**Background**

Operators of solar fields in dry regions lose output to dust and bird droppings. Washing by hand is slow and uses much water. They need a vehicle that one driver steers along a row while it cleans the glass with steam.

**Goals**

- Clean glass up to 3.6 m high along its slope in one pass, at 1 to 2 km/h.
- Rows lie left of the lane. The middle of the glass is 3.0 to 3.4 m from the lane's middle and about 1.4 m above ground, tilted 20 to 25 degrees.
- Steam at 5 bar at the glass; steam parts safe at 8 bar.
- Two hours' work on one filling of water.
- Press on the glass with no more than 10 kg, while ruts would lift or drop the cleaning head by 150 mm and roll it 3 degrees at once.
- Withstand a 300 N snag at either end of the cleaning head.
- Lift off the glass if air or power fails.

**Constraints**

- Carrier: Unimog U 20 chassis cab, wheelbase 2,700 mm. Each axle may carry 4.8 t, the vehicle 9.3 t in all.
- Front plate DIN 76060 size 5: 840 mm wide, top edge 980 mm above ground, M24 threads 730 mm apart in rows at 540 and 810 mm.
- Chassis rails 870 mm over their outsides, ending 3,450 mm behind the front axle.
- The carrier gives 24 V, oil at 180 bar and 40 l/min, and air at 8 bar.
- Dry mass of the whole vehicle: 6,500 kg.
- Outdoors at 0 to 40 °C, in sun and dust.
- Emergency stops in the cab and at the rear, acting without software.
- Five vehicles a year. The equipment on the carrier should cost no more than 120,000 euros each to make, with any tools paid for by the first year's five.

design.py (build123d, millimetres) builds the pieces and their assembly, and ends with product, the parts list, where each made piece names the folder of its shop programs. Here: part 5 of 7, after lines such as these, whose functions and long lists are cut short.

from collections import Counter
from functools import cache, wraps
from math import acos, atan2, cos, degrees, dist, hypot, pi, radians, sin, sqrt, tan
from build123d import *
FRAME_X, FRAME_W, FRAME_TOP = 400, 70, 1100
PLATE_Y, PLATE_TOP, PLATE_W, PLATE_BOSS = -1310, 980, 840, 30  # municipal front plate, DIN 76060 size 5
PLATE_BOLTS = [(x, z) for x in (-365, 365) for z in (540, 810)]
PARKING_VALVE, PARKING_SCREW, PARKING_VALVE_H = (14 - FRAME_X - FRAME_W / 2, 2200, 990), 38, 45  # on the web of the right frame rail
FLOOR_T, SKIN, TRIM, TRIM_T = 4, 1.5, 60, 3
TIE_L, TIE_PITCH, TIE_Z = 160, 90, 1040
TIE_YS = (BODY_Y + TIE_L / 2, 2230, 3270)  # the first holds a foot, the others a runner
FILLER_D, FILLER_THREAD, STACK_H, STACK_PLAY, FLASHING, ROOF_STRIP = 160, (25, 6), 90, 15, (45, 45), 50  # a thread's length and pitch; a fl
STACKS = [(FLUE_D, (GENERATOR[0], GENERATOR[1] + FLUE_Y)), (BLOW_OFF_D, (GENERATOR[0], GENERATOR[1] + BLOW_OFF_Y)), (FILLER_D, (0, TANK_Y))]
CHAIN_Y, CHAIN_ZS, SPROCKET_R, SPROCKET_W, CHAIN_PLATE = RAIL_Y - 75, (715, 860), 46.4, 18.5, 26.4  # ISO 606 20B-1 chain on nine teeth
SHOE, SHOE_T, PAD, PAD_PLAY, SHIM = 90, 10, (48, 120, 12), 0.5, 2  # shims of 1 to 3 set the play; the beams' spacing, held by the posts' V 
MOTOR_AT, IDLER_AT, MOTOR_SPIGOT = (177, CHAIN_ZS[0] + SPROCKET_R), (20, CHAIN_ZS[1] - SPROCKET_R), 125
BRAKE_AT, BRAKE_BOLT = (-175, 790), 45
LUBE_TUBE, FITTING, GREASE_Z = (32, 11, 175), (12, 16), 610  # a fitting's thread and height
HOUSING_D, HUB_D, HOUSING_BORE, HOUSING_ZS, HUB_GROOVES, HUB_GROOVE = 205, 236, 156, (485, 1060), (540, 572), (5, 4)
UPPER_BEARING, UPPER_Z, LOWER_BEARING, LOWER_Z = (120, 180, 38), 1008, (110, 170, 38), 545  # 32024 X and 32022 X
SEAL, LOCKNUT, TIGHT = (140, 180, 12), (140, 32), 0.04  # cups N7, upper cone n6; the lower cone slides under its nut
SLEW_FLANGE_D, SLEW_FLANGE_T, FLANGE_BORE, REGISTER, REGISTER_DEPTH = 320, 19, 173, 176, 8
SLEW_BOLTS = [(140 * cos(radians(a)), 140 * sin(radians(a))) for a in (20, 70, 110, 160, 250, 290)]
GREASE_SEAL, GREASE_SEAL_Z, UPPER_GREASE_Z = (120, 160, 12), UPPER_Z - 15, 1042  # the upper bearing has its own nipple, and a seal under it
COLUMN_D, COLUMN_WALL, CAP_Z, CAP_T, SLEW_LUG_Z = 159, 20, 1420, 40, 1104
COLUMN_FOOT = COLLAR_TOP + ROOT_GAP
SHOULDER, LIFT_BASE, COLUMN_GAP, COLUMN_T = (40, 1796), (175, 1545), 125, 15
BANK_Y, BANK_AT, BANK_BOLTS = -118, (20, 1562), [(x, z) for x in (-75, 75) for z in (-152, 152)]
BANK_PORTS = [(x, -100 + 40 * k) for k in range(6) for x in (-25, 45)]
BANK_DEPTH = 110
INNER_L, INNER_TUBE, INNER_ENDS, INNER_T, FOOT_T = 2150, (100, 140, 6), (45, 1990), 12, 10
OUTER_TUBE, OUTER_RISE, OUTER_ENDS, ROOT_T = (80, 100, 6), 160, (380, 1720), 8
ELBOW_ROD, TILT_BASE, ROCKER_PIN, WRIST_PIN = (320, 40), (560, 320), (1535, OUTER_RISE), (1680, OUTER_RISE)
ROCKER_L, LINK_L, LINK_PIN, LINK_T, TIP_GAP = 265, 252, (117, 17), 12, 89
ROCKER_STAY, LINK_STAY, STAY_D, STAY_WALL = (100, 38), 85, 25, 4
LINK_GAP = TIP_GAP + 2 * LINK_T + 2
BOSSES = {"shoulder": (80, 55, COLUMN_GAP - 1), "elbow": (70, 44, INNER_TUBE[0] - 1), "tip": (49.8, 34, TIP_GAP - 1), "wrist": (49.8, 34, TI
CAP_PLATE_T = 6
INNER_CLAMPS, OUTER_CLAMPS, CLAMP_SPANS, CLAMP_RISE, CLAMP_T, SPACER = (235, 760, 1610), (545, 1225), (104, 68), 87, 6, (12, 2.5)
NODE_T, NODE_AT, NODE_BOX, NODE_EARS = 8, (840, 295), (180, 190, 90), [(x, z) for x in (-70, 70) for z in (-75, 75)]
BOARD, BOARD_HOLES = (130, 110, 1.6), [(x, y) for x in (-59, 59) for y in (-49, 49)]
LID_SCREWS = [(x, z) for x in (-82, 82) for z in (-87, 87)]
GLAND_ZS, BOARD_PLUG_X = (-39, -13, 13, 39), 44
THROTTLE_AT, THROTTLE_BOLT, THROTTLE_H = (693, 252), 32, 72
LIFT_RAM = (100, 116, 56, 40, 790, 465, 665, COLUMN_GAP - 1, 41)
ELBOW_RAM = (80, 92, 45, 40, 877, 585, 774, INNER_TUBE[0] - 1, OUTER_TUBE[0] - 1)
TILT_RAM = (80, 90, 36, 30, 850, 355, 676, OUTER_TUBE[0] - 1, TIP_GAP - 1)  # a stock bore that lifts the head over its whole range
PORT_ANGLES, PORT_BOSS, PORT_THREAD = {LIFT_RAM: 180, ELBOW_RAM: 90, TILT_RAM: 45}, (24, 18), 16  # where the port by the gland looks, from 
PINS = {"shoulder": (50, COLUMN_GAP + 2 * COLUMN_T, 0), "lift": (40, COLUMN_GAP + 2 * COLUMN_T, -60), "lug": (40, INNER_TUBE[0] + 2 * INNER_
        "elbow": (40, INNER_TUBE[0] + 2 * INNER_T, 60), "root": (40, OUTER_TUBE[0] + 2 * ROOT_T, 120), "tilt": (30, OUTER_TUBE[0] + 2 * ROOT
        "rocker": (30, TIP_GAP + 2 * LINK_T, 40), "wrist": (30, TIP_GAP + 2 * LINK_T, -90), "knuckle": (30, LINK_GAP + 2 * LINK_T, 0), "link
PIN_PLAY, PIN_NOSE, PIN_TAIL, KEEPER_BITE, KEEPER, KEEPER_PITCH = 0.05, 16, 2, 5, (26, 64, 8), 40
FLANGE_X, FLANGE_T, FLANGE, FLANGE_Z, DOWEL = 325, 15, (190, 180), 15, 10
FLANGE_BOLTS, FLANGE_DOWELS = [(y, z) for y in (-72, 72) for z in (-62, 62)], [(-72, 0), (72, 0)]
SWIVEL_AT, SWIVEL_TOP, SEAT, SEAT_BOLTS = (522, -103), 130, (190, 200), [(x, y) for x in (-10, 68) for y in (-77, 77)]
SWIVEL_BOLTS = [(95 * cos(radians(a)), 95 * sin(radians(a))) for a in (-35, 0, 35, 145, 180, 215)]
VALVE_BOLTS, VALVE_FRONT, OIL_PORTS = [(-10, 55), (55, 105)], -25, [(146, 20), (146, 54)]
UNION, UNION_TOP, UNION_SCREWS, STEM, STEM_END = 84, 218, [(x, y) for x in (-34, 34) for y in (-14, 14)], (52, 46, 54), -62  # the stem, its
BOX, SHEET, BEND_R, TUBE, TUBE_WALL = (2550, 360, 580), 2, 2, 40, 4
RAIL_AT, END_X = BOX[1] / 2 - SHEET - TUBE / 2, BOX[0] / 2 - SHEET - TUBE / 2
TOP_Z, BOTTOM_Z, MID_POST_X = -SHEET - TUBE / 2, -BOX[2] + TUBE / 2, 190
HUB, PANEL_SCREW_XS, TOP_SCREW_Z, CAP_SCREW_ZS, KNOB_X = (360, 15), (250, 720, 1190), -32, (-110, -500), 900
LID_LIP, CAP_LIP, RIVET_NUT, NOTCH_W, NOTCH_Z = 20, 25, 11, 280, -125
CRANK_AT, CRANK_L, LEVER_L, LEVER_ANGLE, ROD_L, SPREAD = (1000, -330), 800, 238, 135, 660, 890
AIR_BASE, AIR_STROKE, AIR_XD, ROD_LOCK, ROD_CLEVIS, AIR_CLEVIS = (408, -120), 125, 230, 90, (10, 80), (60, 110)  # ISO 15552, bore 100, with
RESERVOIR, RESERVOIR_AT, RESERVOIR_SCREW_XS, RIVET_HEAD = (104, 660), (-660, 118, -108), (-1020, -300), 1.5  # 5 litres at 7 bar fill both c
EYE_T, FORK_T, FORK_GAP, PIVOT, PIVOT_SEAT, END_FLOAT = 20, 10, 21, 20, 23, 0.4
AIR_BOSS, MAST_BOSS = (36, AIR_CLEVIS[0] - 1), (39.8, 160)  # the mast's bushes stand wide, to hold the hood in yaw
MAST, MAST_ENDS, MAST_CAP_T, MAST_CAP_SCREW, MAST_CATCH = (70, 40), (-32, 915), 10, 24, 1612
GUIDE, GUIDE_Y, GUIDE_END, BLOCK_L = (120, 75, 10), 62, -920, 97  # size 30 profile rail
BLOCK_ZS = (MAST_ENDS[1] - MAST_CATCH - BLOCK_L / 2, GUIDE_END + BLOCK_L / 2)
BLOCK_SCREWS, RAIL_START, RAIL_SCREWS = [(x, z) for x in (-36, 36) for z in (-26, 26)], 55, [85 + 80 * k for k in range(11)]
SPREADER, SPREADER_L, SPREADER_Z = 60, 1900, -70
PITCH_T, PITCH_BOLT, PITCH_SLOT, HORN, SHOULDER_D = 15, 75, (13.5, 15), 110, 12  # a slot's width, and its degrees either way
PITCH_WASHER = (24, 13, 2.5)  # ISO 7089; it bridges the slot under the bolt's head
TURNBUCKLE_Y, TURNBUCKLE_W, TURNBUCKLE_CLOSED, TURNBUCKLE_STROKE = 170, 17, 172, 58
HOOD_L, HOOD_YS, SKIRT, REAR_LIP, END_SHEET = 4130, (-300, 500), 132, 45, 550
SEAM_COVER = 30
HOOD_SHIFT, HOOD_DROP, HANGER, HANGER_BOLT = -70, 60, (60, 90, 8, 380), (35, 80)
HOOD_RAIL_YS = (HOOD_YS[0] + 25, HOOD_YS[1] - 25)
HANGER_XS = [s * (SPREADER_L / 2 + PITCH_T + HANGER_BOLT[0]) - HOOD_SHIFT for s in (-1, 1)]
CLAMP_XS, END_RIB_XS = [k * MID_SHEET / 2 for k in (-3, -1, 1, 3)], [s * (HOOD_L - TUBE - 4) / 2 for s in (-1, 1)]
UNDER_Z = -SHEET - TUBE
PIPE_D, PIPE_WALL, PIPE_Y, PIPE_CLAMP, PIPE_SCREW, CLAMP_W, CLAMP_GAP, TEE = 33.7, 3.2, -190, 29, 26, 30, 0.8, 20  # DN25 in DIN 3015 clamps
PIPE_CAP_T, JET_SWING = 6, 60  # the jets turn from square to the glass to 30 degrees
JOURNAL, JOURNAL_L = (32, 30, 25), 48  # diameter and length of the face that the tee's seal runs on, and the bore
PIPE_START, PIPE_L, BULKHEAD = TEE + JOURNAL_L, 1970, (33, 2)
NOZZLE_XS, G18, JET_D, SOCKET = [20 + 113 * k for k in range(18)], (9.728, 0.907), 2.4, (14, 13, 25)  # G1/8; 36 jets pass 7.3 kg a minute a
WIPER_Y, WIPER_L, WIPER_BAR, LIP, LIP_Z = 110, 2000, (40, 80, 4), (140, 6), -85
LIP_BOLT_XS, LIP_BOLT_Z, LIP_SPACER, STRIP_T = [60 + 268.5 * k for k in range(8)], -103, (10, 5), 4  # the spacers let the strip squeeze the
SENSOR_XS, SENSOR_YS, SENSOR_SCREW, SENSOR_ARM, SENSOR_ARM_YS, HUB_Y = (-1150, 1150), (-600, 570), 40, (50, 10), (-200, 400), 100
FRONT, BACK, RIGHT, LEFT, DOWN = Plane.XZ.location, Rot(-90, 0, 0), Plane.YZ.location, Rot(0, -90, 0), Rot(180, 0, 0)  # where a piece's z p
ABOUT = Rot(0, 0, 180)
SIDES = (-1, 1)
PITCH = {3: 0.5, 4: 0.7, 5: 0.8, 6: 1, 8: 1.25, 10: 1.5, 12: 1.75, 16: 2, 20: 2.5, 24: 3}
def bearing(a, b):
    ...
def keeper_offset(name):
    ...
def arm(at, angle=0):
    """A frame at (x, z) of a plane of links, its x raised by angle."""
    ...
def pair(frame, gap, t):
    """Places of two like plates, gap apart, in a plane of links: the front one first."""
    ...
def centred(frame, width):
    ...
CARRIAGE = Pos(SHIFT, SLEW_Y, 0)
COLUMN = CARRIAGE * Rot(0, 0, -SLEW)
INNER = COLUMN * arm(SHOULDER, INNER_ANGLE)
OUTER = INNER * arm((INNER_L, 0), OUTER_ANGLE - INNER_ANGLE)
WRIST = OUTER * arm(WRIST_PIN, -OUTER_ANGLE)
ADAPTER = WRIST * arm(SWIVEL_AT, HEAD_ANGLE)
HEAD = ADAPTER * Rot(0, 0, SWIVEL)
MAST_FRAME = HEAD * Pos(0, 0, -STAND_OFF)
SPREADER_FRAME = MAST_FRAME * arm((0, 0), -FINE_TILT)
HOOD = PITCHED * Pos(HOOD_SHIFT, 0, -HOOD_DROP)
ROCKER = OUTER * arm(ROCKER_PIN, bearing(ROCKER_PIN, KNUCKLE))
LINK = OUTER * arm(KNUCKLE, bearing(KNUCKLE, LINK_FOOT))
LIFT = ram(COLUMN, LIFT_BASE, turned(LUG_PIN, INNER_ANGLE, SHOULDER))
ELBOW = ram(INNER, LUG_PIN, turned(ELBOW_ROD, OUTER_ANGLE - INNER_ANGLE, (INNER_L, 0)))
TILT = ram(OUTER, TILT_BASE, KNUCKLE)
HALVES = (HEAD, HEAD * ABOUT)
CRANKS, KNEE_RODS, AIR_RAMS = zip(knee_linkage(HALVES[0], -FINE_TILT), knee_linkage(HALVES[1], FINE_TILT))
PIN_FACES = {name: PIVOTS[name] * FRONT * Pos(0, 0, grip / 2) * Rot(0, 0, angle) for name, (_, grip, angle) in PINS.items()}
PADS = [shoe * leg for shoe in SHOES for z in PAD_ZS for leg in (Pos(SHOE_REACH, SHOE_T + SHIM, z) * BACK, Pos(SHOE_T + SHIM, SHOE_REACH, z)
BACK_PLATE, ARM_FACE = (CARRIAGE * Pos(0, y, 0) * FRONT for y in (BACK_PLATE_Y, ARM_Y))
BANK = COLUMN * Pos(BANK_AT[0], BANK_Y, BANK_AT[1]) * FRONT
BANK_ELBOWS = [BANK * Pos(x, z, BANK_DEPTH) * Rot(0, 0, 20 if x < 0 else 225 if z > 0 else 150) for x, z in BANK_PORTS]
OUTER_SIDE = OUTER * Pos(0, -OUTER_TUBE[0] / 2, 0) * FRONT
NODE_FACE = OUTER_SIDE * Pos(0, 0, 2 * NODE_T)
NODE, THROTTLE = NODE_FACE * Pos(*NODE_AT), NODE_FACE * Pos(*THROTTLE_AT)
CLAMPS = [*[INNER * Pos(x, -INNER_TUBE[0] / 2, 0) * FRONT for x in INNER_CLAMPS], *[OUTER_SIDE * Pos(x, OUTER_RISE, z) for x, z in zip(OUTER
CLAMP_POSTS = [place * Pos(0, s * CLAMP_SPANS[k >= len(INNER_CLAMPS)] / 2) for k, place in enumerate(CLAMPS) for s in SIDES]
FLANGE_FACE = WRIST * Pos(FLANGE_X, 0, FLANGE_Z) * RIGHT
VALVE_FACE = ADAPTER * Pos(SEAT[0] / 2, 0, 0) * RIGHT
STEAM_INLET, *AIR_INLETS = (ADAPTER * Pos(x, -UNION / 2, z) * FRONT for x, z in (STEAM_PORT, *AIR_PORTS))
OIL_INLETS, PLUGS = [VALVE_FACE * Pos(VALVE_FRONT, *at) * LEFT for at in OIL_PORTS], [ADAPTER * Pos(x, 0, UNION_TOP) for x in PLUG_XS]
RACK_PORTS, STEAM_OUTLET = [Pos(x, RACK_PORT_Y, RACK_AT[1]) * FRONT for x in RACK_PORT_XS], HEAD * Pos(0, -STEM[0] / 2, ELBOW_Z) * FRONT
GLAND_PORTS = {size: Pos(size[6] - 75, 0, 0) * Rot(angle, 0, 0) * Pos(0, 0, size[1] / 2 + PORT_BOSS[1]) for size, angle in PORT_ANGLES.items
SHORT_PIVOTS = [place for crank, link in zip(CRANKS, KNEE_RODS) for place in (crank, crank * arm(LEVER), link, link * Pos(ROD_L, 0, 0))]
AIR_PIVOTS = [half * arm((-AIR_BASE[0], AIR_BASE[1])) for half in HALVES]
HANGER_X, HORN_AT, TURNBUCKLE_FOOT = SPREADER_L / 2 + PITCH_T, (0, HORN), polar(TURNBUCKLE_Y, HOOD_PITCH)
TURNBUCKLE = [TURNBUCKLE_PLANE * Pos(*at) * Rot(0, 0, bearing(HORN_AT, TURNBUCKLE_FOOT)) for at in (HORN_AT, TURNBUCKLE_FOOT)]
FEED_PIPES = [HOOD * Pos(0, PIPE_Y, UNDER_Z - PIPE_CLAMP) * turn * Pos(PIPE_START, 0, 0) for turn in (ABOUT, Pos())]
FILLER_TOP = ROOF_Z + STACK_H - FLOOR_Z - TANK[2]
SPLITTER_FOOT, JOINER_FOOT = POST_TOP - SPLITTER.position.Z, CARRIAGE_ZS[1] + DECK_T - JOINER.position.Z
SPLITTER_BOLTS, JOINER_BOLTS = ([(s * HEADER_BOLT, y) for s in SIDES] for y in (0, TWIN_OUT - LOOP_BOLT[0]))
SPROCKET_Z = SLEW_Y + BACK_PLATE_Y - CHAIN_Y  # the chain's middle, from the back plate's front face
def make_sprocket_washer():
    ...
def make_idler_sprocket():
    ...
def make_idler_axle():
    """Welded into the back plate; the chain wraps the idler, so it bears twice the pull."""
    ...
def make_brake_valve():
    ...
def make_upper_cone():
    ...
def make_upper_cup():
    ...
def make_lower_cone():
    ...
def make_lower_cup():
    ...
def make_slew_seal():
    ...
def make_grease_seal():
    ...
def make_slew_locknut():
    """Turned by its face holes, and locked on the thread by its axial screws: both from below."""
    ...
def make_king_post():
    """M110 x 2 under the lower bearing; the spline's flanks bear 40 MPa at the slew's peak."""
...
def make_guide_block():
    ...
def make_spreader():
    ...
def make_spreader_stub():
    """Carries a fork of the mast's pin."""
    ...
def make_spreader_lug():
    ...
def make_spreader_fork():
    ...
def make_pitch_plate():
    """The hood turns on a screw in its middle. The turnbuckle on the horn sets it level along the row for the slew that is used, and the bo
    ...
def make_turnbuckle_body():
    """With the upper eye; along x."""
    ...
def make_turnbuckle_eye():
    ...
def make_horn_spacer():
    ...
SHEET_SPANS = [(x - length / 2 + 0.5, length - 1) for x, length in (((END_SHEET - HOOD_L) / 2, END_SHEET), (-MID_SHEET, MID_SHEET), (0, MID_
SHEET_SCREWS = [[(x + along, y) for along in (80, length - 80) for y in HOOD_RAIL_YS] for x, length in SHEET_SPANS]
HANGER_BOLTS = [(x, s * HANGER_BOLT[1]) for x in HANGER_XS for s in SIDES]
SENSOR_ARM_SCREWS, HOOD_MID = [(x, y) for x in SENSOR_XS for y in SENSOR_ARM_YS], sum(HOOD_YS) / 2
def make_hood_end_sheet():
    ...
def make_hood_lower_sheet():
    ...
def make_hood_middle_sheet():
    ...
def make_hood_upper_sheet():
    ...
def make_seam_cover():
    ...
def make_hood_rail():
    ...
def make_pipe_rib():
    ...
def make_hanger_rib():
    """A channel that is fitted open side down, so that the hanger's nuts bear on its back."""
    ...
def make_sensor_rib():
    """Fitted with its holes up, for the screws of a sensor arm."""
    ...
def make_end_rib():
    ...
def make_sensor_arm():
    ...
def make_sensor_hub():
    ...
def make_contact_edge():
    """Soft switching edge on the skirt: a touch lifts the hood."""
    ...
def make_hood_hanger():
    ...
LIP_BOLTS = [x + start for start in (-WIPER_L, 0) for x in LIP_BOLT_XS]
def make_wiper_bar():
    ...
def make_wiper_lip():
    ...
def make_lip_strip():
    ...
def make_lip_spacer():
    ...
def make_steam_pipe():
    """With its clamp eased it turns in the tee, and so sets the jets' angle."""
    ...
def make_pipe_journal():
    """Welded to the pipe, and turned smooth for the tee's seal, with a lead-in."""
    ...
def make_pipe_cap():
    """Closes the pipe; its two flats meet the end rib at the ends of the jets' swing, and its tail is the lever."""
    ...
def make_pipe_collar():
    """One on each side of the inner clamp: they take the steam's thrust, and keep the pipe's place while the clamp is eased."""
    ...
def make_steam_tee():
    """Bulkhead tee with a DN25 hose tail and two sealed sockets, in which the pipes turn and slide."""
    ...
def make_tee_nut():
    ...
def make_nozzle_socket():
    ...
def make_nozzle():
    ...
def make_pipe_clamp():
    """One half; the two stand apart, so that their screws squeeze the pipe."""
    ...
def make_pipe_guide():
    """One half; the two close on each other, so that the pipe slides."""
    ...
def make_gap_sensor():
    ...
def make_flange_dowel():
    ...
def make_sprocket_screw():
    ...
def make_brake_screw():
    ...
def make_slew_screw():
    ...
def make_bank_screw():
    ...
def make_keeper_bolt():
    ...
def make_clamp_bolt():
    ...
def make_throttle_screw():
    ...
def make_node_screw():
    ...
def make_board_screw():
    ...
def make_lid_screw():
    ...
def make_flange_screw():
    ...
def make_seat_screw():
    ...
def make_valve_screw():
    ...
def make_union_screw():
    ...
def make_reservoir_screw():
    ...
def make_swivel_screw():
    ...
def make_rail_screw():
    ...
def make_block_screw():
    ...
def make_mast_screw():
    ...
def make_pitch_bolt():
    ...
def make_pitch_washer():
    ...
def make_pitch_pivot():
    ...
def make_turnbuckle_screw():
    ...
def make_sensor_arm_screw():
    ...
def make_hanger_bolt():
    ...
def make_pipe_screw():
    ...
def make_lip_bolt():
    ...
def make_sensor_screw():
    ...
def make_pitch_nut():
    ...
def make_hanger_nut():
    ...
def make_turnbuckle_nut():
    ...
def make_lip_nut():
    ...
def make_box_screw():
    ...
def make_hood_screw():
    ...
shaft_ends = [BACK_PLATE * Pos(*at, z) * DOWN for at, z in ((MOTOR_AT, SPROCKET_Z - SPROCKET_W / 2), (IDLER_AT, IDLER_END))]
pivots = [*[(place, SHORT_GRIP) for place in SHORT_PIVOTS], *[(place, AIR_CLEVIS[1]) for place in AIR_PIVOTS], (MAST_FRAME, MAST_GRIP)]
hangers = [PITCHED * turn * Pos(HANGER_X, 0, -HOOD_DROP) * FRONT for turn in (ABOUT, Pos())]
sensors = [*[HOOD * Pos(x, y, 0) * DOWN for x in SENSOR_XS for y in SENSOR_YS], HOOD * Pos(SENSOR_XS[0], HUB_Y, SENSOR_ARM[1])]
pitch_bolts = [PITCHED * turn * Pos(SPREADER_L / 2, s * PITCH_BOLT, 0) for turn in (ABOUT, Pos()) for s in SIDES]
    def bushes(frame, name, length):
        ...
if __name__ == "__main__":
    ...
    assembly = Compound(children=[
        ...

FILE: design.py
        *[place * make_sprocket_washer() for place in shaft_ends],  # Sprocket washer
        *[place * Pos(0, 0, 4) * make_sprocket_screw() for place in shaft_ends],  # Sprocket screw
        BACK_PLATE * Pos(*IDLER_AT) * make_idler_axle(),  # Idler axle-1
        BACK_PLATE * Pos(*IDLER_AT) * make_idler_sprocket(),  # Idler sprocket-1
        BACK_PLATE * Pos(*BRAKE_AT) * make_brake_valve(),  # Brake valve-1
        *[BACK_PLATE * Pos(*BRAKE_AT) * Pos(s * BRAKE_BOLT, 0, 50) * make_brake_screw() for s in SIDES],  # Brake screw
        # slew
        CARRIAGE * Pos(0, 0, UPPER_Z) * make_upper_cup(),  # Upper cup-1
        COLUMN * Pos(0, 0, UPPER_Z) * make_upper_cone(),  # Upper cone-1
        CARRIAGE * Pos(0, 0, LOWER_Z + LOWER_BEARING[2]) * DOWN * make_lower_cup(),  # Lower cup-1
        COLUMN * Pos(0, 0, LOWER_Z + LOWER_BEARING[2]) * DOWN * make_lower_cone(),  # Lower cone-1
        CARRIAGE * Pos(0, 0, HOUSING_ZS[1] - SEAL[2]) * make_slew_seal(),  # Slew seal-1
        CARRIAGE * Pos(0, 0, GREASE_SEAL_Z + GREASE_SEAL[2]) * DOWN * make_grease_seal(),  # Grease seal-1
        COLUMN * make_king_post(),  # King post-1
        COLUMN * Pos(0, 0, LOWER_Z - LOCKNUT[1]) * make_slew_locknut(),  # Slew locknut-1
        CARRIAGE * make_slew_actuator(),  # Slew actuator-1
        COLUMN * make_slew_pinion(),  # Slew pinion-1
        *[CARRIAGE * Pos(*at, HOUSING_ZS[0] - SLEW_FLANGE_T - 15) * DOWN * make_slew_screw() for at in SLEW_BOLTS],  # Slew screw
        # column
        COLUMN * Pos(0, 0, COLUMN_FOOT) * make_column_tube(),  # Column tube-1
        COLUMN * Pos(0, 0, SLEW_LUG_Z) * make_slew_lug(),  # Slew lug-1
        COLUMN * Pos(0, 0, CAP_Z) * make_column_cap(),  # Column cap-1
        *[place * make_column_cheek() for place in pair(COLUMN, COLUMN_GAP, COLUMN_T)],  # Column cheek
        COLUMN * Pos(-52, 0, 0) * RIGHT * make_column_web(),  # Column web-1
        BANK * Pos(0, 0, -8) * make_bank_bracket(),  # Bank bracket-1
        BANK * make_valve_bank(),  # Valve bank-1
        *[BANK * Pos(*at, 12) * make_bank_screw() for at in BANK_BOLTS],  # Bank screw
        *[place * make_hose_elbow() for place in BANK_ELBOWS],  # Hose elbow
        # inner boom
        INNER * Pos(INNER_ENDS[0], 0, 0) * RIGHT * make_inner_tube(),  # Inner tube-1
        *[INNER * Pos(x, 0, 0) * RIGHT * make_inner_cap() for x in (INNER_ENDS[0] + 5, INNER_ENDS[1] - CAP_PLATE_T - 5)],  # Inner cap
        *[place * make_foot_plate() for place in pair(INNER, INNER_TUBE[0], FOOT_T)],  # Foot plate
        centred(INNER, BOSSES["shoulder"][2]) * make_shoulder_boss(),  # Shoulder boss-1
        *[place * make_shoulder_bush() for place in bushes(INNER, "shoulder", 40)],  # Shoulder bush
        *[place * make_cylinder_lug() for place in pair(INNER, INNER_TUBE[0], INNER_T)],  # Cylinder lug
        *[place * make_elbow_cheek() for place in pair(INNER, INNER_TUBE[0], INNER_T)],  # Elbow cheek
        LIFT[0] * make_lift_barrel(),  # Lift barrel-1
        LIFT[1] * make_lift_rod(),  # Lift rod-1
        ELBOW[0] * make_elbow_barrel(),  # Elbow barrel-1
        ELBOW[1] * make_elbow_rod(),  # Elbow rod-1
        # outer boom
        OUTER * Pos(OUTER_ENDS[0], 0, OUTER_RISE) * RIGHT * make_outer_tube(),  # Outer tube-1
        *[OUTER * Pos(x, 0, OUTER_RISE) * RIGHT * make_outer_cap() for x in (OUTER_ENDS[0] + 5, OUTER_ENDS[1] - CAP_PLATE_T - 3)],  # Outer cap
        *[place * make_root_cheek() for place in pair(OUTER, OUTER_TUBE[0], ROOT_T)],  # Root cheek
        OUTER * arm(ROOT_WEB[0], bearing(*ROOT_WEB)) * make_root_web(),  # Root web-1
        centred(OUTER, BOSSES["elbow"][2]) * make_elbow_boss(),  # Elbow boss-1
        *[place * make_elbow_bush() for place in bushes(OUTER, "elbow", 30)],  # Elbow bush
        *[centred(OUTER * arm(at), BOSSES["tip"][2]) * make_tip_boss() for at in (ROCKER_PIN, WRIST_PIN)],  # Tip boss
        *[place * make_tip_bush() for frame, name in ((ROCKER, "tip"), (WRIST, "tip"), (WRIST * arm(LINK_PIN), "wrist")) for place in bushes(frame, name, 30)],  # Tip bush
        OUTER_SIDE * make_node_packer(),  # Node packer-1
        NODE_FACE * Pos(0, 0, -NODE_T) * make_node_bracket(),  # Node bracket-1
        THROTTLE * make_tilt_throttle(),  # Tilt throttle-1
        *[THROTTLE * Pos(0, s * THROTTLE_BOLT, THROTTLE_H) * make_throttle_screw() for s in SIDES],  # Throttle screw
        NODE * make_node_box(),  # Node box-1
        *[NODE * Pos(*at, 5) * make_node_screw() for at in NODE_EARS],  # Node screw
        NODE * Pos(0, 0, 17) * make_node_board(),  # Node board-1
        *[NODE * Pos(*at, 17 + BOARD[2]) * make_board_screw() for at in BOARD_HOLES],  # Board screw
        *[NODE * Pos(NODE_BOX[0] / 2, y, 60) * RIGHT * make_cable_gland() for y in GLAND_ZS],  # Cable gland
        NODE * Pos(0, 0, NODE_BOX[2]) * make_node_lid(),  # Node lid-1
        *[NODE * Pos(*at, NODE_BOX[2] + 6) * make_lid_screw() for at in LID_SCREWS],  # Lid screw
        TILT[0] * make_tilt_barrel(),  # Tilt barrel-1
        TILT[1] * make_tilt_rod(),  # Tilt rod-1
        *[place * Pos(0, 0, CLAMP_RISE) * make_inner_clamp() for place in CLAMPS[:3]],  # Inner clamp
        *[place * Pos(0, 0, CLAMP_RISE) * make_outer_clamp() for place in CLAMPS[3:]],  # Outer clamp
        *[place * make_clamp_spacer() for place in CLAMP_POSTS],  # Clamp spacer
        *[place * Pos(0, 0, CLAMP_RISE + CLAMP_T) * make_clamp_bolt() for place in CLAMP_POSTS],  # Clamp bolt
        # tip linkage, wrist and swivel
        *[place * make_rocker() for place in pair(ROCKER, TIP_GAP, LINK_T)],  # Rocker
        centred(ROCKER * arm(ROCKER_STAY), TIP_GAP) * make_rocker_stay(),  # Rocker stay-1
        *[place * Pos(ROCKER_L, 0) * make_rocker_bush() for place in pair(ROCKER, TIP_GAP, LINK_T)],  # Rocker bush
        *[place * make_tip_link() for place in pair(LINK, LINK_GAP, LINK_T)],  # Tip link
        centred(LINK * Pos(LINK_STAY, 0, 0), LINK_GAP) * make_link_stay(),  # Link stay-1
        *[place * make_wrist_cheek() for place in pair(WRIST, TIP_GAP, LINK_T)],  # Wrist cheek
        centred(WRIST * arm(LINK_PIN), BOSSES["wrist"][2]) * make_wrist_boss(),  # Wrist boss-1
        *[WRIST * Pos(0, 0, z) * make_wrist_web() for z in WRIST_WEB_ZS],  # Wrist web
        FLANGE_FACE * make_wrist_flange(),  # Wrist flange-1
        FLANGE_FACE * Pos(0, 0, FLANGE_T) * make_adapter_flange(),  # Adapter flange-1
        *[FLANGE_FACE * Pos(*at) * make_flange_dowel() for at in FLANGE_DOWELS],  # Flange dowel
        *[FLANGE_FACE * Pos(*at) * DOWN * make_flange_screw() for at in FLANGE_BOLTS],  # Flange screw
        *[place * make_adapter_gusset() for place in pair(WRIST, TIP_GAP, LINK_T)],  # Adapter gusset
        ADAPTER * Pos(0, 0, SWIVEL_TOP) * make_adapter_seat(),  # Adapter seat-1
        *[ADAPTER * Pos(*at, SWIVEL_TOP + FLANGE_T) * make_seat_screw() for at in SEAT_BOLTS],  # Seat screw
        ADAPTER * make_swivel_case(),  # Swivel case-1
        HEAD * make_swivel_flange(),  # Swivel flange-1
        VALVE_FACE * make_swivel_valve(),  # Swivel valve-1
        *[VALVE_FACE * Pos(*at, 70) * make_valve_screw() for at in VALVE_BOLTS],  # Valve screw
        *[frames[0] * GLAND_PORTS[size] * make_port_bolt() for frames, size in zip((LIFT, ELBOW, TILT), GLAND_PORTS)],  # Port bolt
        *[ADAPTER * place * make_port_bolt() for place in RACK_PORTS],  # Port bolt
        ADAPTER * make_union_housing(),  # Union housing-1
        HEAD * make_union_rotor(),  # Union rotor-1
        *[ADAPTER * Pos(*at, UNION_TOP) * make_union_screw() for at in UNION_SCREWS],  # Union screw
        STEAM_INLET * make_steam_coupling(),  # Steam coupling-1
        *[place * make_air_coupling() for place in AIR_INLETS],  # Air coupling
        *[place * make_oil_coupling() for place in OIL_INLETS],  # Oil coupling
        *[place * make_ring_plug() for place in PLUGS],  # Ring plug
        STEAM_OUTLET * make_steam_elbow(),  # Steam elbow-1
        # pivot pins
        PIN_FACES["shoulder"] * make_shoulder_pin(),  # Shoulder pin-1
        PIN_FACES["lift"] * make_lift_pin(),  # Lift pin-1
        *[PIN_FACES[name] * make_elbow_pin() for name in ("lug", "elbow")],  # Elbow pin
        PIN_FACES["root"] * make_root_pin(),  # Root pin-1
        PIN_FACES["tilt"] * make_tilt_pin(),  # Tilt pin-1
        *[PIN_FACES[name] * make_wrist_pin() for name in ("rocker", "wrist")],  # Wrist pin
        *[PIN_FACES[name] * make_link_pin() for name in ("knuckle", "link")],  # Link pin
        *[PIN_FACES[name] * Pos(keeper_offset(name), 0) * make_keeper() for name in PINS],  # Keeper
        *[PIN_FACES[name] * Pos(keeper_offset(name), s * KEEPER_PITCH / 2, KEEPER[2]) * make_keeper_bolt() for name in PINS for s in SIDES],  # Keeper bolt
        *[PIN_FACES[name] * Pos(0, 0, PIN_NOSE) * make_grease_nipple() for name in PINS],  # Grease nipple
        *[place * Pos(0, 0, -SHIM - SHOE_T) * DOWN * make_grease_nipple() for place in PADS],  # Grease nipple
        CARRIAGE * Pos(0, -HOUSING_D / 2, UPPER_GREASE_Z) * FRONT * make_grease_nipple(),  # Grease nipple-19
        # box
        *[half * Pos(0, -RAIL_AT, TOP_Z) * RIGHT * make_top_rail() for half in HALVES],  # Top rail
        *[half * Pos(0, -RAIL_AT, BOTTOM_Z) * RIGHT * make_bottom_rail() for half in HALVES],  # Bottom rail
        *[half * Pos(x, RAIL_AT, BOTTOM_Z + TUBE / 2) * make_box_post() for half in HALVES[::-1] for x in (-END_X, -MID_POST_X, MID_POST_X, END_X)],  # Box post
        *[half * Pos(-END_X, 0, BOTTOM_Z + TUBE / 2) * make_end_post() for half in HALVES],  # End post
        *[half * Pos(-x, 0, z) * FRONT * make_box_tie() for half in HALVES for x, z in ((END_X, TOP_Z), (AIR_BASE[0], TOP_Z), (END_X, BOTTOM_Z), ((GUIDE[0] + TUBE) / 2, BOTTOM_Z))],  # Box tie
        HEAD * Pos(0, 0, -HUB[1]) * make_hub_plate(),  # Hub plate-1
        *[HEAD * Pos(*at, -HUB[1]) * DOWN * make_swivel_screw() for at in SWIVEL_BOLTS],  # Swivel screw
        *[place * make_crank_fork() for half in HALVES for place in pair(half, FORK_GAP, FORK_T)],  # Crank fork
        *[centred(half, EYE_T) * make_air_lug() for half in HALVES],  # Air lug
        *[centred(place, AIR_BOSS[1]) * make_air_boss() for place in AIR_PIVOTS],  # Air boss
        HEAD * Pos(0, GUIDE_Y, GUIDE_END) * make_guide_channel(),  # Guide channel-1
        *[half * Pos(0, (SHEET - BOX[1]) / 2, 0) * turn * Pos(0, SHEET / 2, 0) * FRONT * make_box_panel() for half in HALVES for turn in (ABOUT, Pos())],  # Box panel
        *[half * Pos(s * x, -BOX[1] / 2, z) * FRONT * make_box_screw() for half in HALVES for s in SIDES for x in PANEL_SCREW_XS for z in (TOP_SCREW_Z, BOTTOM_Z)],  # Box screw
        *[half * Pos(-BOX[0] / 2, 0, z) * LEFT * make_box_screw() for half in HALVES for z in CAP_SCREW_ZS],  # Box screw
        *[half * Pos(-BOX[0] / 2, 0, -BOX[2]) * Rot(0, 0, 90) * make_end_cap() for half in HALVES],  # End cap
        *[half * Pos(LID_XS[0], 0, 0) * RIGHT * make_box_lid() for half in HALVES[::-1]],  # Box lid
        *[half * Pos(-KNOB_X, s * RAIL_AT, 0) * make_star_knob() for half in HALVES for s in SIDES],  # Star knob
        *[half * Pos(-KNOB_X, s * RAIL_AT, -SHEET) * make_rivet_nut() for half in HALVES for s in SIDES],  # Rivet nut
        *[HEAD * Pos(x, RAIL_AT, UNDER_Z) * DOWN * make_rivet_nut() for x in RESERVOIR_SCREW_XS],  # Rivet nut
        HEAD * make_air_reservoir(),  # Air reservoir-1
        *[HEAD * Pos(x, RAIL_AT, UNDER_Z - RIVET_HEAD - 4) * DOWN * make_reservoir_screw() for x in RESERVOIR_SCREW_XS],  # Reservoir screw
        HEAD * Pos(0, -BOX[1] / 2, NOTCH_Z) * make_notch_trim(),  # Notch trim-1
        # positioner
        *[centred(place, EYE_T) * make_crank() for place in CRANKS],  # Crank
        *[place * make_knee_rod() for frame in KNEE_RODS for place in pair(frame, FORK_GAP, FORK_T)],  # Knee rod
        *[centred(frame * Pos(ROD_L / 2, 0, 0), FORK_GAP) * make_rod_stay() for frame in KNEE_RODS],  # Rod stay
        *[places[0] * make_air_barrel() for places in AIR_RAMS],  # Air barrel
        *[places[1] * make_air_rod() for places in AIR_RAMS],  # Air rod
        *[centred(place, EYE_T) * make_polymer_bush() for place in SHORT_PIVOTS],  # Polymer bush
        *[place * face * Pos(0, 0, length / 2 - EYE_T) * make_polymer_bush() for places, (_, length) in ((AIR_PIVOTS, AIR_BOSS), ([MAST_FRAME], MAST_BOSS)) for place in places for face in (FRONT, BACK)],  # Polymer bush

        *[place * FRONT * Pos(0, 0, SHORT_GRIP / 2) * make_knee_pin() for place in SHORT_PIVOTS],  # Knee pin
        *[place * FRONT * Pos(0, 0, AIR_CLEVIS[1] / 2) * make_air_pin() for place in AIR_PIVOTS],  # Air pin
        MAST_FRAME * FRONT * Pos(0, 0, MAST_GRIP / 2) * make_mast_pin(),  # Mast pin-1
        *[place * BACK * Pos(0, 0, grip / 2 + END_FLOAT + 0.05) * make_circlip() for place, grip in pivots],  # Circlip
        MAST_FRAME * FRONT * Pos(0, 0, MAST_GRIP / 2 + END_FLOAT + 0.05) * make_circlip(),  # Circlip-12
        MAST_FRAME * make_mast(),  # Mast-1
        centred(MAST_FRAME, MAST_BOSS[1]) * make_mast_boss(),  # Mast boss-1
        MAST_FRAME * make_guide_rail(),  # Guide rail-1
        *[MAST_FRAME * Pos(0, MAST[1] / 2 + 14, z) * BACK * make_rail_screw() for z in RAIL_SCREWS],  # Rail screw
        *[HEAD * Pos(0, 0, z) * make_guide_block() for z in BLOCK_ZS],  # Guide block
        *[HEAD * Pos(x, GUIDE_Y + GUIDE[2], at + z) * BACK * make_block_screw() for at in BLOCK_ZS for x, z in BLOCK_SCREWS],  # Block screw
        MAST_FRAME * Pos(0, 0, MAST_ENDS[1]) * make_mast_cap(),  # Mast cap-1
        *[MAST_FRAME * Pos(s * MAST_CAP_SCREW, 0, MAST_ENDS[1] + MAST_CAP_T) * make_mast_screw() for s in SIDES],  # Mast screw
        SPREADER_FRAME * Pos(0, 0, SPREADER_Z) * RIGHT * make_spreader(),  # Spreader-1
        *[centred(SPREADER_FRAME * Pos(s * SPREAD, 0, 0), EYE_T) * make_spreader_lug() for s in SIDES],  # Spreader lug
        *[SPREADER_FRAME * Pos(0, s * SPREADER / 2, SPREADER_Z) * face * make_spreader_stub() for s, face in zip(SIDES, (FRONT, BACK))],  # Spreader stub
        *[place * make_spreader_fork() for place in pair(SPREADER_FRAME, MAST_BOSS[1] + 1, FORK_T)],  # Spreader fork
        *[SPREADER_FRAME * turn * Pos(SPREADER_L / 2, 0, SPREADER_Z) * RIGHT * make_pitch_plate() for turn in (ABOUT, Pos())],  # Pitch plate
        *[place * LEFT * make_pitch_washer() for place in pitch_bolts],  # Pitch washer
        *[place * LEFT * Pos(0, 0, PITCH_WASHER[2]) * make_pitch_bolt() for place in pitch_bolts],  # Pitch bolt
        *[place * Pos(PITCH_T + HANGER[2], 0, 0) * RIGHT * make_pitch_nut() for place in pitch_bolts],  # Pitch nut
        *[SPREADER_FRAME * turn * Pos(HANGER_X + 10, 0, SPREADER_Z) * RIGHT * make_pitch_pivot() for turn in (ABOUT, Pos())],  # Pitch pivot
        TURNBUCKLE[0] * make_turnbuckle_body(),  # Turnbuckle body-1
        TURNBUCKLE[1] * make_turnbuckle_eye(),  # Turnbuckle eye-1
        *[place * DOWN * make_turnbuckle_screw() for place in TURNBUCKLE],  # Turnbuckle screw
        TURNBUCKLE[0] * Pos(0, 0, TURNBUCKLE_W) * make_horn_spacer(),  # Horn spacer-1
        TURNBUCKLE[1] * Pos(0, 0, TURNBUCKLE_W + HANGER[2]) * make_turnbuckle_nut(),  # Turnbuckle nut-1
        # hood
        *[place * make_hood_hanger() for place in hangers],  # Hood hanger
        *[HOOD * Pos(*at, HANGER[2]) * make_hanger_bolt() for at in HANGER_BOLTS],  # Hanger bolt
        *[HOOD * Pos(*at, -SHEET - TUBE_WALL) * DOWN * make_hanger_nut() for at in HANGER_BOLTS],  # Hanger nut
        *[HOOD * Pos(0, y, TOP_Z) * RIGHT * make_hood_rail() for y in HOOD_RAIL_YS],  # Hood rail
        *[HOOD * Pos(x, 0, TOP_Z) * FRONT * make_pipe_rib() for x in CLAMP_XS],  # Pipe rib
        *[HOOD * Pos(x, 0, -SHEET) * FRONT * ABOUT * make_hanger_rib() for x in HANGER_XS],  # Hanger rib
        *[HOOD * Pos(x, 0, TOP_Z) * FRONT * ABOUT * make_sensor_rib() for x in SENSOR_XS],  # Sensor rib
        *[HOOD * Pos(x, 0, TOP_Z) * FRONT * make_end_rib() for x in END_RIB_XS],  # End rib
        *[HOOD * Pos(SHEET_SPANS[k][0], HOOD_MID, 0) * RIGHT * make_hood_end_sheet() for k in (0, 4)],  # Hood end sheet
        HOOD * Pos(SHEET_SPANS[1][0], HOOD_MID, 0) * RIGHT * make_hood_lower_sheet(),  # Hood lower sheet-1
        HOOD * Pos(SHEET_SPANS[2][0], HOOD_MID, 0) * RIGHT * make_hood_middle_sheet(),  # Hood middle sheet-1
        HOOD * Pos(SHEET_SPANS[3][0], HOOD_MID, 0) * RIGHT * make_hood_upper_sheet(),  # Hood upper sheet-1
        *[HOOD * Pos(*at) * make_hood_screw() for screws in SHEET_SCREWS for at in screws],  # Hood screw
        *[HOOD * Pos(s * x - SEAM_COVER / 2, HOOD_YS[0] - TRIM_T, TRIM_T) * RIGHT * Rot(0, 0, -90) * make_seam_cover() for s in SIDES for x in ((HOOD_L - SEAM_COVER - 1) / 2, HOOD_L / 2 - END_SHEET)],  # Seam cover
        HOOD * Pos(0, HOOD_YS[0] + SHEET / 2, -SKIRT) * make_contact_edge(),  # Contact edge-1
        HOOD * Pos(0, WIPER_Y, UNDER_Z) * RIGHT * DOWN * make_wiper_bar(),  # Wiper bar-1
        *[HOOD * Pos(x, WIPER_Y, 0) * FRONT * make_wiper_lip() for x in (-WIPER_L, 0)],  # Wiper lip
        *[HOOD * Pos(x, WIPER_Y, LIP_BOLT_Z) * FRONT * make_lip_spacer() for x in LIP_BOLTS],  # Lip spacer
        *[HOOD * Pos(x, WIPER_Y - LIP_SPACER[1], 0) * FRONT * make_lip_strip() for x in (-WIPER_L, 0)],  # Lip strip
        *[HOOD * Pos(x, WIPER_Y - LIP_SPACER[1] - STRIP_T, LIP_BOLT_Z) * FRONT * make_lip_bolt() for x in LIP_BOLTS],  # Lip bolt
        *[HOOD * Pos(x, WIPER_Y + WIPER_BAR[2], LIP_BOLT_Z) * BACK * make_lip_nut() for x in LIP_BOLTS],  # Lip nut
        HOOD * Pos(0, PIPE_Y, UNDER_Z - PIPE_CLAMP) * make_steam_tee(),  # Steam tee-1
        *[place * RIGHT * make_steam_pipe() for place in FEED_PIPES],  # Steam pipe
        *[place * Pos(-JOURNAL_L, 0, 0) * RIGHT * make_pipe_journal() for place in FEED_PIPES],  # Pipe journal
        *[place * Pos(CLAMP_XS[2] - PIPE_START + s * (CLAMP_W / 2 + 0.2), 0, 0) * face * make_pipe_collar() for s, face in zip(SIDES, (LEFT, RIGHT)) for place in FEED_PIPES],  # Pipe collar
        HOOD * Pos(0, PIPE_Y, 0) * make_tee_nut(),  # Tee nut-1
        *[HOOD * Pos(x, PIPE_Y, UNDER_Z - PIPE_CLAMP) * RIGHT * make_pipe_cap() for x in (-PIPE_START - PIPE_L - PIPE_CAP_T, PIPE_START + PIPE_L)],  # Pipe cap
        *[place * Pos(x, 0, -SOCKET[1]) * DOWN * make_nozzle_socket() for place in FEED_PIPES for x in NOZZLE_XS],  # Nozzle socket
        *[place * Pos(x, 0, -SOCKET[2]) * DOWN * make_nozzle() for place in FEED_PIPES for x in NOZZLE_XS],  # Nozzle
        *[HOOD * Pos(x, PIPE_Y, UNDER_Z - PIPE_CLAMP) * face * make_pipe_clamp() for face in (Pos(), DOWN) for x in CLAMP_XS[1:3]],  # Pipe clamp
        *[HOOD * Pos(x, PIPE_Y, UNDER_Z - PIPE_CLAMP) * face * make_pipe_guide() for face in (Pos(), DOWN) for x in CLAMP_XS[::3]],  # Pipe guide
        *[HOOD * Pos(x, PIPE_Y + s * PIPE_SCREW, UNDER_Z - 2 * PIPE_CLAMP) * DOWN * make_pipe_screw() for x in CLAMP_XS for s in SIDES],  # Pipe screw
        *[HOOD * Pos(x, 0, 0) * make_sensor_arm() for x in SENSOR_XS],  # Sensor arm
        *[HOOD * Pos(*at, SENSOR_ARM[1]) * make_sensor_arm_screw() for at in SENSOR_ARM_SCREWS],  # Sensor arm screw
        *[place * make_gap_sensor() for place in sensors[:-1]],  # Gap sensor
        sensors[-1] * make_sensor_hub(),  # Sensor hub-1
        *[place * Pos(0, s * SENSOR_SCREW, 4) * make_sensor_screw() for place in sensors for s in SIDES],  # Sensor screw
    ])

    # ------------------------------------------------------------ naming and placing
    counts = Counter(copy.label for copy in assembly.children)
    WORLD, X, Y, Z = Pos(), Vector(1, 0, 0), Vector(0, 1, 0), Vector(0, 0, 1)

    def the(name, *numbers):
        return [f"{name}-{k}" for k in numbers]

    def every(*names):
        return [copy for name in names for copy in the(name, *range(1, counts[name] + 1))]

    def spot(frame, *point):
        return list((frame * Pos(*point or (0, 0, 0))).position)

    def way(frame, direction):
        return list((frame * Pos(direction)).position - frame.position)

    # ------------------------------------------------------------ pieces
    S355, SHAFT, ALLOY, SHEET_ALLOY, STAINLESS = "structural steel S355", "alloy steel 42CrMo4", "aluminium 6061-T6", "aluminium 5052-H32", "stainless steel 304"
    ORANGE, YELLOW, WHITE, BLACK, GREY, GLASS = "#f2600c paint", "#f7a808 paint", "#f2f2f0 paint", "#1a1a1c plastic", "#2c2d30 paint", "#27323c glass"
    made = [
        (S355, ORANGE, ["Mount plate", "Mount foot", "Rail cheek", "Rail post", "Back beam", "Rail beam", "Beam plug", "Rail gusset", "Rail shield", "Boom rest", "Leg socket", "Leg skid", "End plate", "Header tab",
                        "Carriage back", "Carriage cheek", "Shoe", "Long upright", "Short upright", "Carriage foot", "Deck", "Deck saddle", "Top deck", "Fascia", "Housing gusset", "Slew housing", "Slew flange", "Lubricator tube", "Arm tab", "Idler axle", "Tow arm", "Lock socket",
                        "King post", "Column tube", "Slew lug", "Column cap", "Column cheek", "Column web", "Bank bracket",
                        "Inner tube", "Inner cap", "Foot plate", "Shoulder boss", "Cylinder lug", "Elbow cheek", "Outer tube", "Outer cap", "Root cheek", "Root web", "Elbow boss", "Tip boss", "Node packer", "Node bracket",
                        "Rocker", "Rocker stay", "Tip link", "Link stay", "Wrist cheek", "Wrist boss", "Wrist web", "Wrist flange", "Adapter flange", "Adapter gusset", "Adapter seat"]),
        (S355, GREY, ["Runner", "Tie plate", "Long bar", "Cross bar", "Plant bearer", "Tank bearer", "Crush sleeve", "Body post", "Rear post", "Cabinet post", "Body foot", "Weight hanger"]),
        ("mild steel S235", GREY, ["Tail weight"]),
        (S355, "zinc steel", ["Hose arm", "Keeper", "Inner clamp", "Outer clamp", "Clamp spacer", "Sprocket washer", "Tank strap", "Tank chock"]),
        (SHAFT, "chrome", ["Shoulder pin", "Lift pin", "Elbow pin", "Root pin", "Tilt pin", "Wrist pin", "Link pin"]),
        (ALLOY, "aluminium", ["Side trim", "End trim", "Corner trim", "Top rail", "Bottom rail", "Box post", "End post", "Box tie", "Hub plate", "Crank fork", "Air lug", "Air boss", "Guide channel", "Crank", "Knee rod", "Rod stay",
                              "Mast", "Mast boss", "Mast cap", "Spreader", "Spreader stub", "Spreader lug", "Spreader fork", "Pitch plate",
                              "Hood hanger", "Hood rail", "Pipe rib", "Hanger rib", "Sensor rib", "End rib", "Sensor arm", "Seam cover", "Wiper bar", "Lip strip"]),
        (SHEET_ALLOY, "aluminium", ["Front floor", "Middle floor", "Rear floor", "Side panel", "Tail panel", "Front panel", "Service panel", "Front roof", "Bay roof", "Middle roof", "Rear roof", "Roof strip", "Hose tray", "Box panel", "End cap", "Box lid",
                                    "Hood end sheet", "Hood lower sheet", "Hood middle sheet", "Hood upper sheet"]),
        (SHEET_ALLOY, GREY, ["Hose trough"]),
        (STAINLESS, "stainless steel", ["Pad shim", "Knee pin", "Air pin", "Mast pin", "Steam pipe", "Pipe journal", "Pipe cap", "Pipe collar"]),
        ("PP", "#d8d6cc plastic", ["Tank floor", "Tank wall", "Tank end", "Tank baffle", "Tank rib", "Tank top"]),
        ("PP", BLACK, ["Tray liner"]),
        ("acetal (POM)", BLACK, ["Slide pad", "Chain guide"]),
        ("silicone", "#3a3330 rubber", ["Wiper lip"]),
        ("FR4", "green plastic", ["Node board"]),
    ]
    standard = {
        "Tie bolt": "ISO4017 M12x20", "Floor bolt": "ISO4017 M12x80", "Cabinet bolt": "ISO4017 M8x20", "Mount bolt": "ISO4017 M24x40", "End bolt": "ISO4017 M16x40", "Foot bolt": "ISO4017 M16x40", "Upright bolt": "ISO4017 M8x16",
        "Marker bolt": "ISO4017 M8x30", "Tray bolt": "ISO7380 M8x16", "Arm bolt": "ISO4017 M10x16", "Keeper bolt": "ISO4017 M8x16", "Pitch bolt": "ISO4017 M12x45", "Pitch washer": "ISO7089 M12", "Hanger bolt": "ISO4017 M10x30", "Lip bolt": "ISO4017 M6x20",
        "Motor screw": "ISO4762 M12x40", "Guide screw": "ISO4762 M8x65", "Guide washer": "ISO7089 M8", "Sprocket screw": "ISO4762 M8x20", "Brake screw": "ISO4762 M8x65", "Slew screw": "ISO4762 M16x35", "Bank screw": "ISO4762 M8x20",
        "Clamp bolt": "ISO4762 M6x100", "Throttle screw": "ISO4762 M6x80", "Node screw": "ISO4762 M6x12", "Board screw": "ISO4762 M3x8", "Lid screw": "ISO4762 M5x16", "Flange screw": "ISO4762 M12x30",
        "Seat screw": "ISO4762 M16x35", "Valve screw": "ISO4762 M8x80", "Swivel screw": "ISO4762 M12x30", "Rail screw": "ISO4762 M8x30", "Block screw": "ISO4762 M10x25", "Mast screw": "ISO4762 M8x25",
        "Pipe screw": "ISO4762 M6x70", "Sensor arm screw": "ISO4762 M8x25", "Sensor screw": "ISO4762 M5x12", "Pad screw": "ISO4017 M8x20", "Pad insert": "INSERT M8x8", "Flange dowel": "ISO2338 10x30", "Cable gland": "GLAND M16",
        "Floor nut": "ISO7040 M12", "Cabinet nut": "ISO7040 M8", "Clip nut": "ISO7040 M8", "Anchor nut": "ISO4032 M20", "Pitch nut": "ISO7040 M12", "Hanger nut": "ISO7040 M10", "Turnbuckle nut": "ISO7040 M10", "Lip nut": "ISO7040 M6",
        "Service screw": "ISO4762 M5x10", "Box screw": "TAPPING 4.8x16", "Hood screw": "TAPPING 4.8x16",
        "Bracket bolt": "ISO4017 M8x40", "Parking screw": "ISO4762 M8x55", "Union screw": "ISO4762 M6x100", "Reservoir screw": "ISO4762 M8x25",
        "Header bolt": "ISO4017 M8x25", "Weight bolt": "ISO4017 M20x130", "Weight nut": "ISO7040 M20",
    }
    IN_THE_STEAM = ["Seat screw", "Valve screw", "Swivel screw", "Box screw", "Rail screw", "Block screw", "Mast screw", "Pitch bolt", "Pitch washer", "Pitch nut", "Hanger bolt", "Hanger nut", "Hood screw", "Lip bolt", "Lip nut", "Pipe screw", "Sensor screw",
                    "Sensor arm screw", "Turnbuckle nut", "Union screw", "Reservoir screw", "Header bolt"]

    def unit(name, finish, kg, *threads, material="steel"):
        return {"bought": name, "finish": finish, "material": material, "grams": round(1000 * kg), **({"threads": [t for group in threads for t in group]} if threads else {})}

    def tapped(d, mouths, depth, pitch=None):
        return [{"male": False, "d": d, "pitch": pitch or PITCH[d], "from": list(at), "to": list(Vector(at) + depth)} for at in mouths]

    def stud(d, z0, z1, pitch=None):
        return [{"male": True, "d": d, "pitch": pitch or PITCH[d], "from": [0, 0, z0], "to": [0, 0, z1]}]

    def ports(*places):
        return [thread for place in places for thread in tapped(PORT_THREAD, [spot(place)], Vector(way(place, -14 * Z)), 1.5)]

    TRUCK = "Mercedes-Benz Unimog U 20 chassis cab, diesel motor 110 kW driving all four hubs, steering cylinder, 24 V battery, working hydraulics, air supply and joystick console"
    carrier = {
        "Chassis": unit(TRUCK, GREY, 1200, tapped(24, [(x, PLATE_Y, z) for x, z in PLATE_BOLTS], PLATE_BOSS * Y),
                        *[tapped(12, [(s * (FRAME_X + FRAME_W / 2), y + k * TIE_PITCH / 2, TIE_Z) for y in TIE_YS for k in SIDES], -14 * s * X) for s in SIDES],
                        tapped(8, [spot(Pos(*PARKING_VALVE), 0, s * PARKING_SCREW, 0) for s in SIDES], -14 * X)),
        **{name: unit(TRUCK, GREY, kg) for name, kg in (("Engine", 900), ("Front axle", 330), ("Rear axle", 440), ("Steering hub", 70), ("Track rod", 10), ("Wheel rim", 55), ("Cab interior", 200))},
        **{name: unit(TRUCK, YELLOW, kg) for name, kg in (("Cab", 450), ("Left door", 35), ("Right door", 35))},
        **{name: unit(TRUCK, WHITE, kg) for name, kg in (("Bonnet", 10), ("Left corner", 4), ("Right corner", 4))},
        **{name: unit(TRUCK, GLASS, kg, material="glass") for name, kg in (("Windscreen", 30), ("Rear window", 4), ("Left window", 7), ("Right window", 7))},
        **{name: unit(TRUCK, "chrome", kg) for name, kg in (("Front lamp", 0.2), ("Work lamp", 0.8), ("Headlamp", 2))},
        **{name: unit(TRUCK, BLACK, kg) for name, kg in (("Left lamp cluster", 1), ("Right lamp cluster", 1), ("Left mirror", 6), ("Right mirror", 6), ("Roof aerial", 1), ("Air intake", 8), ("Bumper", 70), ("Console", 9), ("Cab lining", 8),
                                                         ("Roof hatch", 5), ("Roof lamp", 0.1), ("Kerb mirror", 1), ("Panel screw", 0.01))},
        **{name: unit(TRUCK, "black rubber", kg, material="rubber") for name, kg in (("Windscreen seal", 3), ("Rear window seal", 1))},
        "Cowl": unit(TRUCK, "#55545c plastic", 14), "Tyre": unit(TRUCK, "black rubber", 60), "Beacon": unit(TRUCK, "#d8581a plastic", 1), "Side marker": unit(TRUCK, "#d8381a plastic", 0.1),
        "Indicator": unit(TRUCK, "#d8581a plastic", 0.2),
    }
    MOTOR = "hydraulic orbital motor 800 cm3, 1460 N m, splined shaft 42 on taper roller bearings, with multi-turn encoder"
    SLEW_DRIVE, SWIVEL_DRIVE = "hydraulic rack rotary actuator, bore 80, 195 deg, 5 kN m, splined hub, with double counterbalance valve and angle sensor", "hydraulic rack rotary actuator with hollow pinion, slewing bearing and angle sensor, 230 deg, 1.2 kN m"
    LIFT_NAME, ELBOW_NAME, TILT_NAME = (f"hydraulic cylinder {size[0]}/{size[2]} x {size[5]}, 180 bar, with load-holding valve and stroke transducer" for size in (LIFT_RAM, ELBOW_RAM, TILT_RAM))
    AIR_NAME = "pneumatic cylinder ISO 15552 100 x 125, low friction, cushioned, with spring-applied rod lock, stroke transducer, lock switch and 24 V proportional and lock valves"
    GUIDE_NAME, TURNBUCKLE_NAME = "profile rail linear guide, size 30, stainless, two blocks", "turnbuckle M10 with two PTFE-lined rod ends, 172 to 230, stainless"
    DOOR_NAME = "pre-hung louvred van-body door 1020 x 1340, with paddle latch and stay"
    UNION_NAME = "rotary union, one steam passage DN25 for 10 bar and 200 C and two air passages, with 18-way slip ring, stainless"
    HEADER_NAME = "steam distributor DN25 to 2 x DN16, 10 bar, in an insulating jacket, with tails for flex-rated convoluted PTFE hose DN16 (least radius 150 in motion)"
    FILLER_NAME = "weld-in filler neck DN150 with vented screw cap"
    bought = {
        "Steam generator": unit("oil-fired coil steam generator 330 kW, 8 bar, with steam valve, safety valve and its blow-off pipe, low-water and flame cut-outs and 24 V burner", "stainless steel", 260),
        "Resin vessel": unit("ion-exchange resin vessel 75 l, 6 bar", "#2f5f9e plastic", 60), "Water filter": unit("cartridge water filter 20 inch, 6 bar", "#2f5f9e plastic", 6),
        "Booster pump": unit("diaphragm water pump 12 l/min, 24 V 60 W, with pressure switch at 3 bar and bypass at 3.5", BLACK, 3),
        "Parking valve": unit("3/2 solenoid valve for spring brakes, 24 V 12 W, vented at rest, with exhaust throttle", GREY, 0.9, material="aluminium"),
        "Feed pump": unit("feed water pump 8 l/min at 10 bar, 24 V 250 W, with relief valve at 11 bar and non-return valve", GREY, 14), "Oil unit": unit("hydraulic oil tank 100 l with return filter and suction port DN38", GREY, 45),
        "Control cabinet": unit("control cabinet 24 V with controller, fuses, buffer module and two-channel safety relay", "#d9dcd4 paint", 14),
        "Stop button": unit("emergency stop button 22 mm, two contacts", "#c81e14 plastic", 0.08, stud(22, 0, -14, 1), material="plastic"),
        **dict.fromkeys(("Stop button nut", "Wind sensor nut"), unit("panel nut M22 x 1", BLACK, 0.01, tapped(22, [(0, 0, 0)], 8 * Z, 1), material="plastic")),
        "Wind sensor": unit("cup anemometer with vane, 24 V 0.5 W, 4 to 20 mA", "aluminium", 0.3, stud(22, 0, -25, 1), material="aluminium"),
        "Filler neck": unit(FILLER_NAME, BLACK, 2.5, stud(FILLER_D, FILLER_TOP - FILLER_THREAD[0], FILLER_TOP, FILLER_THREAD[1]), material="PP"),
        "Filler cap": unit(FILLER_NAME, BLACK, 0.3, tapped(FILLER_D, [(0, 0, -FILLER_THREAD[0])], FILLER_THREAD[0] * Z, FILLER_THREAD[1]), material="PP"),
        "Tank valve": unit("weld-in ball valve DN25 with hose coupling", BLACK, 0.3, material="PP"),
        "Tank overflow": unit("weld-in overflow bend DN50 with insect screen", BLACK, 0.3, material="PP"),
        **{name: unit(f"silicone roof flashing for a {d} pipe", "#6c7480 rubber", kg, material="silicone") for name, (d, _), kg in zip(("Flue flashing", "Vent flashing", "Neck flashing"), STACKS, (0.3, 0.1, 0.25))},
        "Flue cowl": unit("flue rain cowl 200 with clamp band", "stainless steel", 1.1, material=STAINLESS), "Vent bend": unit("weather bend 60 with clamp band", "stainless steel", 0.4, material=STAINLESS),
        "Door frame": unit(DOOR_NAME, "aluminium", 5, material="aluminium"), "Door leaf": unit(DOOR_NAME, "aluminium", 11, material="aluminium"),
        "Shift buffer": unit("polyurethane buffer 50 x 45, 90 Shore A, M10", "black rubber", 0.13, stud(10, 0, -14), material="rubber"),
        "Marker lamp": unit("LED position lamp 24 V 1 W", "white plastic", 0.1, tapped(8, [(0, 0, 0)], 16 * Z), material="plastic"),
        "Chain anchor": unit("chain anchor bolt M20 for 20B-1", "zinc steel", 0.4, stud(20, 50, -55)),
        "Chain bracket": unit("end bracket with strain relief for an energy chain 102 x 75, R 175", BLACK, 0.3, material="plastic"), "Lock pin": unit("ball lock pin 20 x 50", "stainless steel", 0.2, material=STAINLESS),
        "Roof tape": unit("double-sided acrylic foam tape 40 x 1, 20 m from the roll", "grey rubber", 0.6, material="rubber"),
        "Steam splitter": unit(f"straight {HEADER_NAME}", "stainless steel", 1.4, tapped(8, [(*at, SPLITTER_FOOT) for at in SPLITTER_BOLTS], 16 * Z), material=STAINLESS),
        "Steam joiner": unit(f"angled {HEADER_NAME}", "stainless steel", 1.4, material=STAINLESS),
        "Lubricator": unit("automatic grease lubricator 60 cm3", "chrome", 0.2, stud(16, 0, -14)), "Grease fitting": unit("compression fitting M12 for a 6 grease line", "zinc steel", 0.025, stud(FITTING[0], 0, -12)),
        "Shift motor": unit(MOTOR, GREY, 27), "Shift motor shaft": unit(MOTOR, "steel", 1, tapped(8, [(0, 0, SPROCKET_Z - SPROCKET_W / 2 + 0.5)], 21 * Z)),
        "Drive sprocket": unit("sprocket 20B-1, 9 teeth, splined hub 8 x 36 x 42", "blackened steel", 1.2), "Idler sprocket": unit("idler sprocket 20B-1, 9 teeth, with dry plain bush 50", "blackened steel", 0.75),
        "Brake valve": unit("double counterbalance valve G1/2", "brass", 3.5), "Tilt throttle": unit("double throttle check valve G3/8", "#e6e0c8 paint", 2.5),
        "Swivel valve": unit("double load-holding valve M16 x 1.5", GREY, 3, tapped(PORT_THREAD, [(VALVE_FRONT, *at) for at in OIL_PORTS], 14 * X, 1.5)),
        "Upper cup": unit("cup of taper roller bearing 32024 X", "steel", 1.2), "Upper cone": unit("cone of taper roller bearing 32024 X", "steel", 2.1),
        "Lower cup": unit("cup of taper roller bearing 32022 X", "steel", 1.1), "Lower cone": unit("cone of taper roller bearing 32022 X", "steel", 1.9),
        "Slew seal": unit("rotary shaft seal 140 x 180 x 12", "black rubber", 0.2, material="rubber NBR"), "Grease seal": unit("rotary shaft seal 120 x 160 x 12", "black rubber", 0.17, material="rubber NBR"),
        "Slew locknut": unit("precision locknut M110 x 2 with axial locking screws and face holes", "steel", 1.4, tapped(110, [(0, 0, 0)], LOCKNUT[1] * Z, 2)),
        "Slew actuator": unit(SLEW_DRIVE, "#17171a paint", 39), "Slew pinion": unit(SLEW_DRIVE, "steel", 9),
        "Valve bank": unit("proportional valve bank, six sections, CAN, 24 V 6 A", "#17171a paint", 26, tapped(16, [(*at, BANK_DEPTH) for at in BANK_PORTS], -14 * Z, 1.5)),
